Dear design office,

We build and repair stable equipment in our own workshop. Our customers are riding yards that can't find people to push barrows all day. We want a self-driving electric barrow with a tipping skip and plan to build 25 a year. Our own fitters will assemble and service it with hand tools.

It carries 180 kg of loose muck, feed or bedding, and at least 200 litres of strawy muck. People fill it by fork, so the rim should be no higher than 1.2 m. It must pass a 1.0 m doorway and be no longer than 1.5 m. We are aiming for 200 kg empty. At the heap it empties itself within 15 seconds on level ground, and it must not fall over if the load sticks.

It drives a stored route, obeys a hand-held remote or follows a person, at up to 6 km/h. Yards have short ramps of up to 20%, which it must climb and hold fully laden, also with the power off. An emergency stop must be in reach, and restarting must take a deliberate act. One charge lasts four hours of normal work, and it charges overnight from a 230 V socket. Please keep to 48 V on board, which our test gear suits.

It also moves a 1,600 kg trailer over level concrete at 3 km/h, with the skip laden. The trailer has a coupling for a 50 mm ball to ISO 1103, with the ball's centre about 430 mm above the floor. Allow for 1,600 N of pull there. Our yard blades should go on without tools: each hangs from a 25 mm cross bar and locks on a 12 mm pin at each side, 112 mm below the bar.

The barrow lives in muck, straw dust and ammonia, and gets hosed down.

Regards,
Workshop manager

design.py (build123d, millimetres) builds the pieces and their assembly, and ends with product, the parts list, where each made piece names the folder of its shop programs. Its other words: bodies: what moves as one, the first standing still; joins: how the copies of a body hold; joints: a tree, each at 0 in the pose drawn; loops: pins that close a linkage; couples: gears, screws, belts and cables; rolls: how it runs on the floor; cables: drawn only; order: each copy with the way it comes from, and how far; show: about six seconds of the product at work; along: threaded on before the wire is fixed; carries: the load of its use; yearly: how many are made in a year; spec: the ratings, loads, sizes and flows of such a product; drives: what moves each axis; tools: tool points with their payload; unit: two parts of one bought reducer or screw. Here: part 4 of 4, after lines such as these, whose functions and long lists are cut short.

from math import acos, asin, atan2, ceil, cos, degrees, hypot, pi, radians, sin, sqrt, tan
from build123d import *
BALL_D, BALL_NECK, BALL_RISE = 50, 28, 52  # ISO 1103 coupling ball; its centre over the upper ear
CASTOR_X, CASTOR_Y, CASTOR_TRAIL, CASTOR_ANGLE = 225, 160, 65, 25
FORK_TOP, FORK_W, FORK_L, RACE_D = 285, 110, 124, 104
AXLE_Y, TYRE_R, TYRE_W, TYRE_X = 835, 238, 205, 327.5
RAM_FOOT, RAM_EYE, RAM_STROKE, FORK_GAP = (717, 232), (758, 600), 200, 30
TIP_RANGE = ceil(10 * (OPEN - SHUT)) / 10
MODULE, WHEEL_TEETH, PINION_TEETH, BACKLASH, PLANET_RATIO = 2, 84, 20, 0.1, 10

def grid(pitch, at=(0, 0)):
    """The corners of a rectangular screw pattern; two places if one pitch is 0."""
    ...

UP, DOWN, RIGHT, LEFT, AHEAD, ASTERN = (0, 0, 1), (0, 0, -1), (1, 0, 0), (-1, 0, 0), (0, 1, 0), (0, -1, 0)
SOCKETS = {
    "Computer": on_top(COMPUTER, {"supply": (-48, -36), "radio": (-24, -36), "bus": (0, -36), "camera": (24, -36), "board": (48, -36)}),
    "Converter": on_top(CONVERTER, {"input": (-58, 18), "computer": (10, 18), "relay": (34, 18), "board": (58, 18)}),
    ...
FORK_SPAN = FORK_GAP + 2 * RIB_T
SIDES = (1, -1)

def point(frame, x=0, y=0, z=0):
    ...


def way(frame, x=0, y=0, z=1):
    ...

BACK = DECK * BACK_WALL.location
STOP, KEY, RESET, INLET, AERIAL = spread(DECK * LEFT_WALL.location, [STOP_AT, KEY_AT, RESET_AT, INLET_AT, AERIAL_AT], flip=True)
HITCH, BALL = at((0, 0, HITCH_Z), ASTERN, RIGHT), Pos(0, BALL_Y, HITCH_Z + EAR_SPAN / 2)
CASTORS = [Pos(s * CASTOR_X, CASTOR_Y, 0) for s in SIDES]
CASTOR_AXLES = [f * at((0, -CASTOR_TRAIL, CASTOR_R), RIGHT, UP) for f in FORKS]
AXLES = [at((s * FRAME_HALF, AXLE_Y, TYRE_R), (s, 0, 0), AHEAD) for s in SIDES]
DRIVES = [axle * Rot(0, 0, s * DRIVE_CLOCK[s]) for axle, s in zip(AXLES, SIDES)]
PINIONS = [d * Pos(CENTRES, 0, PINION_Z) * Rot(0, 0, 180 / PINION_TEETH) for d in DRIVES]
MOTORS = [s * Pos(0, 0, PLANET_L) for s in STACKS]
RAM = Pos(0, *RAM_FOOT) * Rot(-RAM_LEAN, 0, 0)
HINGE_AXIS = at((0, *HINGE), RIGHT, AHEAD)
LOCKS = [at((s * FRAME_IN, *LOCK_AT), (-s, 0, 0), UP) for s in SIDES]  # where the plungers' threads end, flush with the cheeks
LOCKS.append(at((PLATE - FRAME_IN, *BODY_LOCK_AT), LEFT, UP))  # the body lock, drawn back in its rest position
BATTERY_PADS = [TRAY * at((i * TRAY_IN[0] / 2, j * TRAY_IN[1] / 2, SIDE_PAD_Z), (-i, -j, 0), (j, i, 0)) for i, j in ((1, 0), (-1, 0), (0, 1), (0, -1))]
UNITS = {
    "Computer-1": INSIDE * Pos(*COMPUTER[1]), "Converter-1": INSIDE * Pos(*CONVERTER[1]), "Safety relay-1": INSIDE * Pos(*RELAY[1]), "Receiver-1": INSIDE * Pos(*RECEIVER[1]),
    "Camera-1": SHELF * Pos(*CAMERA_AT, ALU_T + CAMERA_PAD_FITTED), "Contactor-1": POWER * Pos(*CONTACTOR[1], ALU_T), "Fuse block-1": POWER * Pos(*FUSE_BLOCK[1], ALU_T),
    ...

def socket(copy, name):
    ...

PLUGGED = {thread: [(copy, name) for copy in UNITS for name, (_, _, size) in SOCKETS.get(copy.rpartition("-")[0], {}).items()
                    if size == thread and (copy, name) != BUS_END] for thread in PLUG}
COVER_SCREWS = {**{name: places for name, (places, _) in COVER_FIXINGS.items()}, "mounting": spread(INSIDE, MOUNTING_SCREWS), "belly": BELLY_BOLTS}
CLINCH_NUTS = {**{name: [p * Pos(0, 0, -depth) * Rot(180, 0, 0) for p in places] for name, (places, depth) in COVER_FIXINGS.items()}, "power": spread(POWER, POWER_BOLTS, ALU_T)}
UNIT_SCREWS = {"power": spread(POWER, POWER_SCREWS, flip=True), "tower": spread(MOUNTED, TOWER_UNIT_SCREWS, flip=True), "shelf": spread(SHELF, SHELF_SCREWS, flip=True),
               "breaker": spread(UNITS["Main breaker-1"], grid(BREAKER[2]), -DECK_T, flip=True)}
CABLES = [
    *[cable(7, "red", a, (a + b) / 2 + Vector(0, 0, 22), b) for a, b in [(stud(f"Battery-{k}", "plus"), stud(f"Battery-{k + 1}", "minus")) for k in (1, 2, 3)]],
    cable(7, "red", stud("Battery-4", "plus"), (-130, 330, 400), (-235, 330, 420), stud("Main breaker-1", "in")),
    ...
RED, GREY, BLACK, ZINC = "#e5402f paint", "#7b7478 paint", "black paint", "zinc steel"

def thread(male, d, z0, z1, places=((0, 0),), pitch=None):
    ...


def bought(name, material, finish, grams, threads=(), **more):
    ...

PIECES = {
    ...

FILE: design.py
    "Circlip": bought("shaft circlip DIN 471 25 x 1.2, groove 23.9 x 1.3", "spring steel", "blackened spring steel", 2),
    "Pinion circlip": bought("shaft circlip DIN 471 20 x 1.2, groove 19 x 1.3", "spring steel", "blackened spring steel", 1.3),
    "Hinge bush": bought("flanged plain bush 25 x 28 x 21.5, flange 35, plastic, bore E10 once pressed into its seat", "filled pa6 with solid lubricant", "dark grey plastic", 5),
    "Pivot screw": bought("pivot screw with ground shoulder 12 x 40, M10, class 12.9", "alloy steel 12.9", "blackened steel", 58, thread(True, 10, -FORK_SPAN, -FORK_SPAN - 16)),
    "Wheel stud": bought("wheel stud M12 x 32, knurled neck 12.5, class 10.9", "steel", ZINC, 37, thread(True, 12, 12, 32)),
    "Rivet nut M8": bought("rivet nut M8, flat head, as set in a 2 mm wall", "zinc steel", ZINC, 7, thread(False, 8, -4.5, -13)),
    "Rivet nut M6": bought("rivet nut M6, flat head, as set in a 2 mm wall", "zinc steel", ZINC, 4, thread(False, 6, -4.5, -11)),
    "Gasket stop": bought("spacer washer 6.4 x 10 x 2", "steel", ZINC, 0.7),
    "Hitch washer": bought("large washer ISO7093 M12 x 37", "steel", ZINC, 22),
    "Charger screw": {"bought": "ISO7380 M8x16", "finish": "blackened steel"},
    **{name: {"bought": size} for name, size in {
        "Hitch bolt": "ISO4017 M12x40", "Hitch nut": "ISO7040 M12", "Castor bolt": "ISO4017 M10x45", "Castor nut": "ISO7040 M10", "Hub washer": "ISO7089 M20", "Hub nut": "ISO10511 M20x1.5",
        "Case screw": "ISO4762 M6x55", "Pocket screw": "ISO4762 M6x16", "Motor screw": "ISO4762 M6x20", "Brake screw": "ISO4762 M4x50", "Drive washer": "ISO7089 M10",
        "Drive bolt": "ISO4017 M10x25", "Wheel nut": "ISO7040 M12", "Power plate screw": "ISO4762 M6x12", "Tray bolt": "ISO4017 M8x20", "Clip screw": "ISO7380 M6x16", "Post screw": "ISO7380 M6x16", "Cover screw": "ISO7380 M6x12",
        "Unit screw": "ISO7380 M4x10", "Board screw": "ISO7380 M3x8", "Clinch nut": "CLINCH M6", "Plate standoff": "STANDOFF M6x20", "Board standoff": "STANDOFF M3x12",
        "Earth stud": "STUD M6x16", "Earth nut": "ISO7040 M6", "Pivot washer": "ISO7089 M10", "Pivot nut": "ISO7040 M10", "Keeper screw": "ISO4762 M6x12",
        "Locking pin nut": "ISO4035 M20x1.5", "Buffer nut": "ISO4035 M8"}.items()},
}


def named(piece, *numbers):
    return [f"{piece}-{n}" for n in numbers]


def share(piece, k, count, after=0):
    """The copies of side k, where each side has so many."""
    return named(piece, *range(after + (k - 1) * count + 1, after + k * count + 1))


def each(k, *pieces):
    return [f"{piece}-{k}" for piece in pieces]


def of(piece, table, use):
    """The copies of a fastener that serve one use."""
    before = sum(len(table[key]) for key in list(table)[:list(table).index(use)])
    return share(piece, 1, len(table[use]), before)


def joined(how, first, others):
    return [[first, other, how] for other in others]


def put(names, direction=None, travel=60, **more):
    return {"put": [names] if isinstance(names, str) else names, **({"from": list(direction), "travel": travel} if direction else {}), **more}


def group(name, *steps):
    return {"group": name, "steps": list(steps)}


def screws(use, travel=20):
    return put(of("Cover screw", COVER_SCREWS, use), way(COVER_SCREWS[use][0]), travel)


def clinch(use):
    return put(of("Clinch nut", CLINCH_NUTS, use), way(CLINCH_NUTS[use][0]), 10)


def plugs(*units):
    """A step for each way that the plugs of these units point."""
    steps = {}
    for size, piece in ((12, "Signal plug"), (20, "Power plug")):
        for n, (copy, name) in enumerate(PLUGGED[size], 1):
            if copy in units:
                steps.setdefault(tuple(way(socket(copy, name))), []).append(f"{piece}-{n}")
    return [put(names, direction, 12) for direction, names in steps.items()]


def plug_in(copy, name, travel, way_out):
    """One plug that goes round a corner; way_out gives the moves after it has left its socket at (x, y)."""
    frame, size = socket(copy, name), SOCKETS[copy.rpartition("-")[0]][name][2]
    piece = f"{'Signal' if size == 12 else 'Power'} plug-{PLUGGED[size].index((copy, name)) + 1}"
    return put(piece, path=[way(frame, z=travel), *way_out(frame.position.X, frame.position.Y)])


def drive_steps(k):
    """One drive unit, built on the bench and lifted into its saddle."""
    out, back, radial = way(DRIVES[k - 1]), way(DRIVES[k - 1], z=-1), Vector(way(DRIVES[k - 1], 1, 0, 0))
    inner, outer = [each(n, "Bearing inner ring", "Bearing outer ring") for n in (2 * k - 1, 2 * k)]
    return [
        group(f"drive {k}",
              put(f"Gear case-{k}"),
              group(f"gearbox {k}", put(each(k, "Planetary housing", "Planetary output", "Planetary input")), put(f"Pinion-{k}", out, 30), put(f"Pinion circlip-{k}", out, 10)),
              put(f"@gearbox {k}", back), put([*share("Case screw", k, 3, 12), f"Pocket screw-{k}"], out),
              group(f"axle {k}", put(f"Axle housing-{k}"), put(inner, back, 35), put(f"Axle shaft-{k}", out, 135), put(outer, out, 100),
                    put(f"Support ring-{2 * k - 1}", back, 50), put(f"Support ring-{2 * k}", out, 90),
                    put(f"Gear key-{k}", path=[list(radial * 4.5), list(Vector(back) * 45)]), put(f"Hub key-{k}", path=[list(radial * 4.5), list(Vector(out) * 80)]),
                    put(f"Shaft seal-{k}", out, 85), put(f"Gear wheel-{k}", back, 50), put(f"Circlip-{k}", back, 10),
                    group(f"hub {k}", put(f"Hub-{k}"), put(share("Wheel stud", k, 4), back, 40)),
                    put(f"@hub {k}", out, 90), put(f"Hub washer-{k}", out, 35), put(f"Hub nut-{k}", out, 35)),
              put(f"@axle {k}", out, 45), put(share("Case screw", k, 6), back),
              put([*each(k, "Motor housing", "Motor stator", "Motor rotor"), *share("Motor bearing", k, 2)], back, 35), put(share("Motor screw", k, 4), back, 25),
              put(each(k, "Brake body", "Brake armature", "Brake disc", "Brake lever"), back, 65), put(each(k, "Encoder body", "Encoder disc"), back, 25),
              put(share("Brake screw", k, 3), back)),
        put(f"@drive {k}", DOWN, 300), put(share("Drive washer", k, 4), out, 10), put(share("Drive bolt", k, 4), out, 30),
        *plugs(f"Motor housing-{k}"),
        *[plug_in(f"{piece}-{k}", name, 35, lambda x, y: [[0, 0, (50, -10)[k - 1]], [-0.4 * x, 0, 0], [0, 250, 0]]) for piece, name in (("Encoder body", "signal"), ("Brake body", "coil"))],
    ]


def castor_steps(k):
    return [put(share("Castor spacer", k, 4), DOWN, 30),
            put([*each(k, "Castor plate", "Castor fork", "Castor axle", "Castor rim", "Castor tyre"), *share("Castor bearing", k, 2)], DOWN, 80),
            *[step for n, (i, j) in enumerate(grid((2, 2)), 4 * k - 3) for step in (
                put(f"Castor bolt-{n}", path=[[0, 0, -48], [90 * i, 0, 0]]), put(f"Castor nut-{n}", path=[[0, 0, 14], [0, 32 * j, 0], [0, 0, -45], [400 * SIDES[k - 1], 0, 0]]))]]


def pivot_steps(k):
    """Straight in from both sides: over the motor plates' toes below, through the outer ribs above."""
    return [put(f"{piece}-{k}", direction, 280) for piece, direction in (("Pivot screw", LEFT), ("Pivot washer", RIGHT), ("Pivot nut", RIGHT))]


def lock_steps(k):
    return [group(f"lock {k}", put(each(k, "Locking pin body", "Locking pin")), put(f"Locking pin nut-{k}", way(LOCKS[k - 1], z=-1), 35)), put(f"@lock {k}", way(LOCKS[k - 1]), 30)]


def from_panel(names, *moves):
    """Into the tower through its front opening; the moves lead from the place to behind that opening."""
    return put(names, path=[*moves, [0, -250, 0]])


def pair(piece, outward=1, travel=40):
    return [put(f"{piece}-{k}", (s * outward, 0, 0), travel) for k, s in enumerate(SIDES, 1)]


UNDER_MEMBER = [[0, 0, -20], [0, 60, 0], [0, 0, -400]]
INTO_TOWER, OUT_OF_LEFT = way(BACK), way(STOP)
ORDER = [
    # frame and deck
    put("Rail-1"), put(named("Cross member", 1, 2, 3), LEFT), put("Rail-2", LEFT), put("Hitch plate-1", ASTERN), *pair("Front cheek"), put("Castor beam-1", DOWN), put(named("Castor pad", 1, 2), DOWN),
    *pair("Motor plate"), put("Actuator beam-1", ASTERN), put(named("Actuator lug", 1, 2), UP), *pair("Tool cheek", -1), put("Mount plate-1", AHEAD, 80),
    group("deck", put("Deck-1"), clinch("hatch"), put("Earth stud-2", UP, 20)), put("@deck", UP, 300), put([*named("Rivet nut M8", 1, 2, 3, 4), *named("Rivet nut M6", 7, 8)], DOWN, 20),
    *[put(share("Rivet nut M6", k, 2), path=UNDER_MEMBER) for k in (1, 2, 3)], put("Earth nut-2", path=[[0, 0, -20], [60, 0, 0], [0, -10, 0], [0, 0, -400]]),
    # hitch
    group("hitch", put("Hitch bracket-1"), put(named("Hitch ear", 1, 2), ASTERN, 20)),
    put("@hitch", ASTERN), put(share("Hitch washer", 1, 4), ASTERN, 10), put(share("Hitch bolt", 1, 4), ASTERN, 45), put(share("Hitch nut", 1, 4), AHEAD, 22),
    put("Ball pin-1", UP, 120), put("Spring clip-1", RIGHT, 45),
    # power electrics and harness
    group("power plate", put("Power plate-1"), clinch("power"), put([*named("Motor controller", 1, 2), "Contactor-1", "Fuse block-1"], UP), put(of("Unit screw", UNIT_SCREWS, "power"), DOWN, 15),
          put("Bus terminator-1", UP, 12), *plugs(*named("Motor controller", 1, 2), "Contactor-1", "Fuse block-1")),

    put("@power plate", path=[[0, 0, 4], [0, 290, 0], [0, 0, -400]]), put(share("Power plate screw", 1, 4), DOWN),
    put("Main breaker-1", way(UNITS["Main breaker-1"]), 25), put(of("Unit screw", UNIT_SCREWS, "breaker"), way(UNITS["Main breaker-1"], z=-1), 15),
    *[put(share(piece, k, 2), path=UNDER_MEMBER) for k in (1, 2, 3) for piece in ("Cable clip", "Clip screw")],
    put(named("Obstacle sensor", 1, 2), AHEAD), put(named("Sensor nut", 1, 2), ASTERN, 55), *plugs("Obstacle sensor-1", "Obstacle sensor-2"),
    # actuator and drives
    group("actuator", put(each(1, "Actuator housing", "Actuator motor", "Actuator rod")), *plugs("Actuator housing-1")),
    put("@actuator", path=[[0, 50, 0], [0, 0, -500]]), *pivot_steps(1),
    *drive_steps(2), *drive_steps(1), *lock_steps(1), *lock_steps(2), *lock_steps(3),
    # charger, tray and skid
    put("Charger-1", DOWN, 150), put(named("Charger screw", 1, 2), UP, 20),
    group("tray", put("Battery tray-1"), put("Battery mat-1", UP, 280), *[put(f"Battery pad-{k}", way(pad), 20) for k, pad in enumerate(BATTERY_PADS, 1)],
          put(named("Clamp post", 1, 2), UP, 280), put(named("Post screw", 1, 2), DOWN, 20)),
    put("@tray", DOWN, 350), put(share("Tray bolt", 1, 4), DOWN, 25), put(named("Cable clip", 7, 8), DOWN, 20), put(named("Clip screw", 7, 8), DOWN, 20),
    put("Tie bar-1", DOWN, 150), put("Belly plate-1", DOWN, 150),
    *[put(name, (s, 0, 0), 30) for k, s in enumerate(SIDES, 1) for name in (of("Cover screw", COVER_SCREWS, "belly")[k - 1], f"Drive washer-{8 + k}", f"Drive bolt-{8 + k}")],
    # wheels
    *castor_steps(1), *castor_steps(2),
    *[step for k, s in enumerate(SIDES, 1) for step in (put(each(k, "Drive rim", "Drive tyre"), (s, 0, 0), 200), put(share("Wheel nut", k, 4), (s, 0, 0), 20))],
    # batteries
    *[put(name, UP, 330) for name in named("Battery", 1, 4, 2, 3)], group("clamp", put("Battery clamp-1"), put("Battery pad-5", DOWN, 20)), put("@clamp", UP, 150),
    put(named("Post screw", 3, 4), UP, 20),
    put("Hatch gasket-1", UP, 20), put(share("Gasket stop", 1, 6), UP, 10), put("Hatch-1", UP, 20), screws("hatch"),
    # tower
    group("tower", put("Tower shell-1"), clinch("panel"),
          group("tower back", put("Tower back-1"), clinch("tower"), clinch("cap"), put(share("Plate standoff", 1, 4), way(BACK, z=-1), 25), put("Earth stud-1", DOWN, 20)),
          put("@tower back", AHEAD, 280), from_panel("Earth nut-1", [0, 0, 60], [150, 0, 0]),
          *[from_panel(name, [0, 0, 60]) for name in ("Grommet-1", "Grommet-2", "Cable gland-1")], put("Gland nut-1", DOWN, 15),
          put(each(1, "Stop button", "Stop collar"), OUT_OF_LEFT, 20), put(each(1, "Key switch", "Reset button", "Charge socket", "Aerial"), OUT_OF_LEFT, 30),
          from_panel([*each(1, "Stop contacts", "Key contacts", "Reset contacts"), *named("Panel nut", 1, 2)], way(STOP, z=-150), [0, 0, -30]),
          group("electronics", put("Mounting plate-1"), clinch("bracket"), put(share("Board standoff", 1, 4), way(BACK, z=-1), 15),
                put(each(1, "Computer", "Converter", "Safety relay", "Receiver"), INTO_TOWER), put(of("Unit screw", UNIT_SCREWS, "tower"), way(BACK, z=-1), 15),
                put("Interface board-1", INTO_TOWER), put(share("Board screw", 1, 4), INTO_TOWER, 12),
                group("sensor head", put("Sensor bracket-1"), put("Camera pad-1", UP, 20), put(each(1, "Camera", "Lamp"), UP, 20), put(of("Unit screw", UNIT_SCREWS, "shelf"), DOWN, 15)),
                put("@sensor head", INTO_TOWER), screws("bracket")),
          put("@electronics", ASTERN, 280), screws("mounting"), *plugs("Computer-1", "Converter-1", "Safety relay-1", "Receiver-1"),
          plug_in("Camera-1", "link", 12, lambda x, y: [[0, 0, -50], [-30, 0, 0], [0, -100, 0]])),
    put("@tower", UP, 40), screws("tower"),
    group("panel", put("Panel-1"), put("Window-1", AHEAD, 20), put(each(1, "Window mesh", "Badge"), ASTERN, 20),
          put("Panel gasket-1", AHEAD, 20), put(share("Gasket stop", 1, 4, 6), AHEAD, 10)),
    put("@panel", ASTERN, 30), screws("panel"),
    put("Cap-1", UP), screws("cap"),
    # skip
    group("skip", put("Skip body-1"), put("Skip side right-1", RIGHT), put("Skip side left-1", LEFT), put(named("Runner", 1, 2), DOWN), put("Middle runner-1", DOWN),
          put(each(1, "Skip cross tube", "Skip foot"), DOWN), put([*named("Skip rib", 1, 2), *named("Outer rib", 1, 2)], DOWN), put("Pivot tube-1", RIGHT, 330),
          *pair("Hinge bush", 1, 25), put(named("Rivet nut M8", 5, 6), DOWN, 20),
          *[step for k in (1, 2) for step in (group(f"buffer {k}", put(f"Buffer-{k}"), put(f"Buffer nut-{k}", UP, 25)), put(f"@buffer {k}", DOWN, 25))]),
    put("@skip", UP, 150), put("Hinge pin-1", RIGHT, 360), *pair("Pin keeper"), *[put(share("Keeper screw", k, 2), (s, 0, 0), 15) for k, s in enumerate(SIDES, 1)],
    *pivot_steps(2),
]

# The welds are MIG fillets, made before coating; the corners of deck, cap and battery tray are welded too, though each is one piece.
# Screws that have no locknut go in with medium threadlocker, which also seals those that reach into the gear cases.
JOINS = [
    *[j for rail in named("Rail", 1, 2) for j in joined("weld", rail, [*named("Cross member", 1, 2, 3), "Hitch plate-1", "Deck-1"])],
    *[j for k in (1, 2) for j in joined("weld", f"Rail-{k}", each(k, "Front cheek", "Motor plate", "Tool cheek"))],
    *joined("weld", "Castor beam-1", [*named("Front cheek", 1, 2), *named("Castor pad", 1, 2)]),
    *joined("weld", "Actuator beam-1", [*named("Motor plate", 1, 2), *named("Actuator lug", 1, 2)]),
    *joined("weld", "Mount plate-1", named("Tool cheek", 1, 2)), *joined("weld", "Deck-1", [*named("Cross member", 1, 2, 3), "Hitch plate-1"]),
    ["Tower shell-1", "Tower back-1", "weld"], *joined("weld", "Hitch bracket-1", named("Hitch ear", 1, 2)),
    *joined("weld", "Skip body-1", ["Skip side right-1", "Skip side left-1", *named("Runner", 1, 2), "Skip cross tube-1", *named("Skip rib", 1, 2), *named("Outer rib", 1, 2)]),
    *[j for k in (1, 2) for j in joined("weld", f"Runner-{k}", ["Skip cross tube-1", "Skip foot-1", f"Outer rib-{k}"])],
    *joined("weld", "Middle runner-1", each(1, "Skip body", "Skip cross tube", "Skip foot")),
    *joined("weld", "Skip cross tube-1", named("Skip rib", 1, 2)), *joined("weld", "Pivot tube-1", [*named("Skip rib", 1, 2), *named("Outer rib", 1, 2)]),
    *joined("press", "Pivot tube-1", named("Hinge bush", 1, 2)),
    # nuts, studs and standoffs in sheet are self-clinching: the sheet flows into their groove
    *[j for sheet, use in (("Tower shell", "panel"), ("Tower back", "cap"), ("Tower back", "tower"), ("Deck", "hatch"), ("Mounting plate", "bracket"), ("Power plate", "power"))
      for j in joined("press", f"{sheet}-1", of("Clinch nut", CLINCH_NUTS, use))],
    *joined("press", "Tower back-1", [*share("Plate standoff", 1, 4), "Earth stud-1"]), *joined("press", "Mounting plate-1", share("Board standoff", 1, 4)), ["Deck-1", "Earth stud-2", "press"],
    *joined("crimp", "Rail-2", [*named("Rivet nut M8", 1, 2), "Rivet nut M6-8"]), *joined("crimp", "Rail-1", [*named("Rivet nut M8", 3, 4), "Rivet nut M6-7"]),
    *joined("crimp", "Skip foot-1", named("Rivet nut M8", 5, 6)),
    *[j for k in (1, 2, 3) for j in joined("crimp", f"Cross member-{k}", share("Rivet nut M6", k, 2))],
    *joined("snap", "Tower back-1", named("Grommet", 1, 2)), *joined("glue", "Panel-1", each(1, "Window", "Badge", "Panel gasket")), ["Window-1", "Window mesh-1", "glue"],
    ["Ball pin-1", "Spring clip-1", "snap"], *joined("glue", "Battery tray-1", ["Battery mat-1", *share("Battery pad", 1, 4)]), ["Battery clamp-1", "Battery pad-5", "glue"],
    # the seals' rubber jackets are about 0.3 over their seats as sold, and drawn at the seats' size
    *[j for k in (1, 2) for j in (
        *joined("press", f"Axle housing-{k}", [*share("Bearing outer ring", k, 2), f"Shaft seal-{k}"]), *joined("press", f"Axle shaft-{k}", share("Bearing inner ring", k, 2)),
        *joined("press", f"Hub-{k}", share("Wheel stud", k, 4)), [f"Axle shaft-{k}", f"Circlip-{k}", "snap"], [f"Planetary output-{k}", f"Pinion circlip-{k}", "snap"],
        [f"Motor rotor-{k}", f"Encoder disc-{k}", "press"])],
]

HANDS = {1: "right", 2: "left"}
BODIES = {"frame": ["Deck-1"],
          "skip": [*each(1, "Skip body", "Skip side right", "Skip side left", "Skip cross tube", "Skip foot", "Pivot tube"), *named("Runner", 1, 2), "Middle runner-1", *named("Skip rib", 1, 2), *named("Outer rib", 1, 2),
                   *named("Hinge bush", 1, 2), *named("Buffer", 1, 2), *named("Buffer nut", 1, 2), *named("Rivet nut M8", 5, 6), *each(2, "Pivot screw", "Pivot washer", "Pivot nut")],
          "actuator": [*each(1, "Actuator housing", "Actuator motor"), *[name for step in plugs("Actuator housing-1") for name in step["put"]]], "rod": ["Actuator rod-1"],
          "hitch pin": each(1, "Ball pin", "Spring clip")}
for k, hand in HANDS.items():
    BODIES[f"{hand} wheel"] = [*each(k, "Axle shaft", "Gear wheel", "Gear key", "Hub key", "Circlip", "Hub", "Hub washer", "Hub nut", "Drive rim", "Drive tyre"),
                               *share("Bearing inner ring", k, 2), *share("Support ring", k, 2), *share("Wheel stud", k, 4), *share("Wheel nut", k, 4)]
    BODIES[f"{hand} pinion"] = each(k, "Pinion", "Pinion circlip", "Planetary output")
    BODIES[f"{hand} rotor"] = each(k, "Motor rotor", "Planetary input", "Brake disc", "Encoder disc")
    BODIES[f"{hand} fork"] = each(k, "Castor fork", "Castor axle")
    BODIES[f"{hand} castor wheel"] = [*each(k, "Castor rim", "Castor tyre"), *share("Castor bearing", k, 2)]


def hinge(name, on, moves, frame, axis, **more):
    return {"name": name, "type": "hinge", "on": on, "moves": moves, "at": list(frame.position), "axis": list(axis), **more}


GEAR_RATIO = WHEEL_TEETH / PINION_TEETH
MOTOR_TORQUE, MOTOR_PEAK, EFFICIENCY = 1.9, 3.8, 0.94
TOP_SPEED = 1660  # mm/s: 6 km/h tower first, with the motors at 2,800 rpm
# Laden (409 kg) the centre of mass lies 216 inside the axle and 612 high, so the castors lift at 0.35 g. The brakes give 0.26 g and the motors' peak 0.31 g:
# neither a stop nor a start lifts them, on the level or on a slope, and the brakes hold 1.34 times what a 20% slope asks. Skip first the controllers allow 3 km/h.
# At full tip the pouring face falls 46 degrees. With all 180 kg stuck fast, 47 kg m tip the machine and 57 kg m hold it: 2 degrees to spare, and 6 where manure slides.
# The computer reads the actuator's position and its own inertial sensor: it only creeps unless the skip is down, and shortens the stroke where the ground falls toward the lip.
TO_WHEEL = GEAR_RATIO * PLANET_RATIO
ROLL = 1200

product = {
    "name": "Self-driving electric stable barrow",
    "yearly": 25,
    "pieces": PIECES,
    "bodies": BODIES,
    "joins": JOINS,
    "joints": [  # the push of the stop button, the key's turn, the locking pins' travel and the brakes' release lie inside bought units and are not listed
        *[joint for k, hand in HANDS.items() for joint in (
            hinge(f"{hand} wheel", "frame", f"{hand} wheel", AXLES[k - 1], LEFT),
            hinge(f"{hand} pinion", "frame", f"{hand} pinion", PINIONS[k - 1], LEFT),
            hinge(f"{hand} rotor", "frame", f"{hand} rotor", MOTORS[k - 1], LEFT),
            hinge(f"{hand} swivel", "frame", f"{hand} fork", CASTORS[k - 1] * Pos(0, 0, FORK_TOP), UP),
            hinge(f"{hand} castor wheel", f"{hand} fork", f"{hand} castor wheel", CASTOR_AXLES[k - 1], way(CASTOR_AXLES[k - 1], z=-1)))],
        hinge("hitch pin", "frame", "hitch pin", BALL, UP),
        hinge("tip", "frame", "skip", HINGE_AXIS, LEFT, range=[0, TIP_RANGE]),
        hinge("actuator swing", "frame", "actuator", RAM, LEFT, range=[-1.9, 5.9]),
        {"name": "stroke", "type": "slide", "on": "actuator", "moves": "rod", "at": list(RAM.position), "axis": way(RAM), "range": [0, RAM_STROKE]},
    ],
    "loops": [{"between": ["rod", "skip"], "at": [0, *RAM_EYE], "axis": list(RIGHT)}],
    "couples": [couple for k, hand in HANDS.items() for couple in (
        {"follows": f"{hand} pinion", "drive": f"{hand} wheel", "ratio": -GEAR_RATIO, "between": each(k, "Pinion", "Gear wheel")},
        {"follows": f"{hand} rotor", "drive": f"{hand} pinion", "ratio": PLANET_RATIO, "between": each(k, "Planetary input", "Planetary output"), "unit": True})],
    "drives": [
        *[{"joint": f"{hand} wheel", "by": each(k, "Motor stator", "Motor rotor"), "rated": round(MOTOR_TORQUE * TO_WHEEL * EFFICIENCY), "peak": round(MOTOR_PEAK * TO_WHEEL * EFFICIENCY),
           "speed": round(degrees(TOP_SPEED / TYRE_R)), "brake": True} for k, hand in HANDS.items()],
        {"joint": "stroke", "by": each(1, "Actuator housing", "Actuator rod"), "rated": 4500, "peak": 4500, "speed": 16, "brake": True},
    ],
    "tools": [{"on": "Skip body-1", "at": [0, 690, 850], "payload_kg": 180}],
    "rolls": {"along": list(AHEAD), "wheels": [[f"{hand} {joint}", f"{tyre}-{k}"] for k, hand in HANDS.items() for joint, tyre in (("wheel", "Drive tyre"), ("castor wheel", "Castor tyre"))]},
    "carries": [{"on": ["Skip body-1"], "newtons": 1770}],
    "cables": CABLES,
    "order": ORDER,
    "show": [{"light": True, "seconds": 0.4},
             {"move": {"right swivel": -CASTOR_ANGLE, "left swivel": -CASTOR_ANGLE}, "seconds": 0.5},
             {"move": {"roll": ROLL}, "seconds": 2},
             {"move": {"stroke": RAM_STROKE}, "seconds": 2},
             {"move": {"stroke": 0}, "seconds": 1.5}],
    "spec": {"size": [860, 1310, 1090], "grams": 200000,
             "volts": 48, "run_hours": 4,
             "loads": [{"on": "Ball pin-1", "newtons": 1600, "way": list(ASTERN), "at": list(point(BALL, z=BALL_RISE))}]},  # starting a 1,600 kg trailer, with a margin of two; it is towed on a level hard floor, at 3 km/h, with the skip laden for grip
}
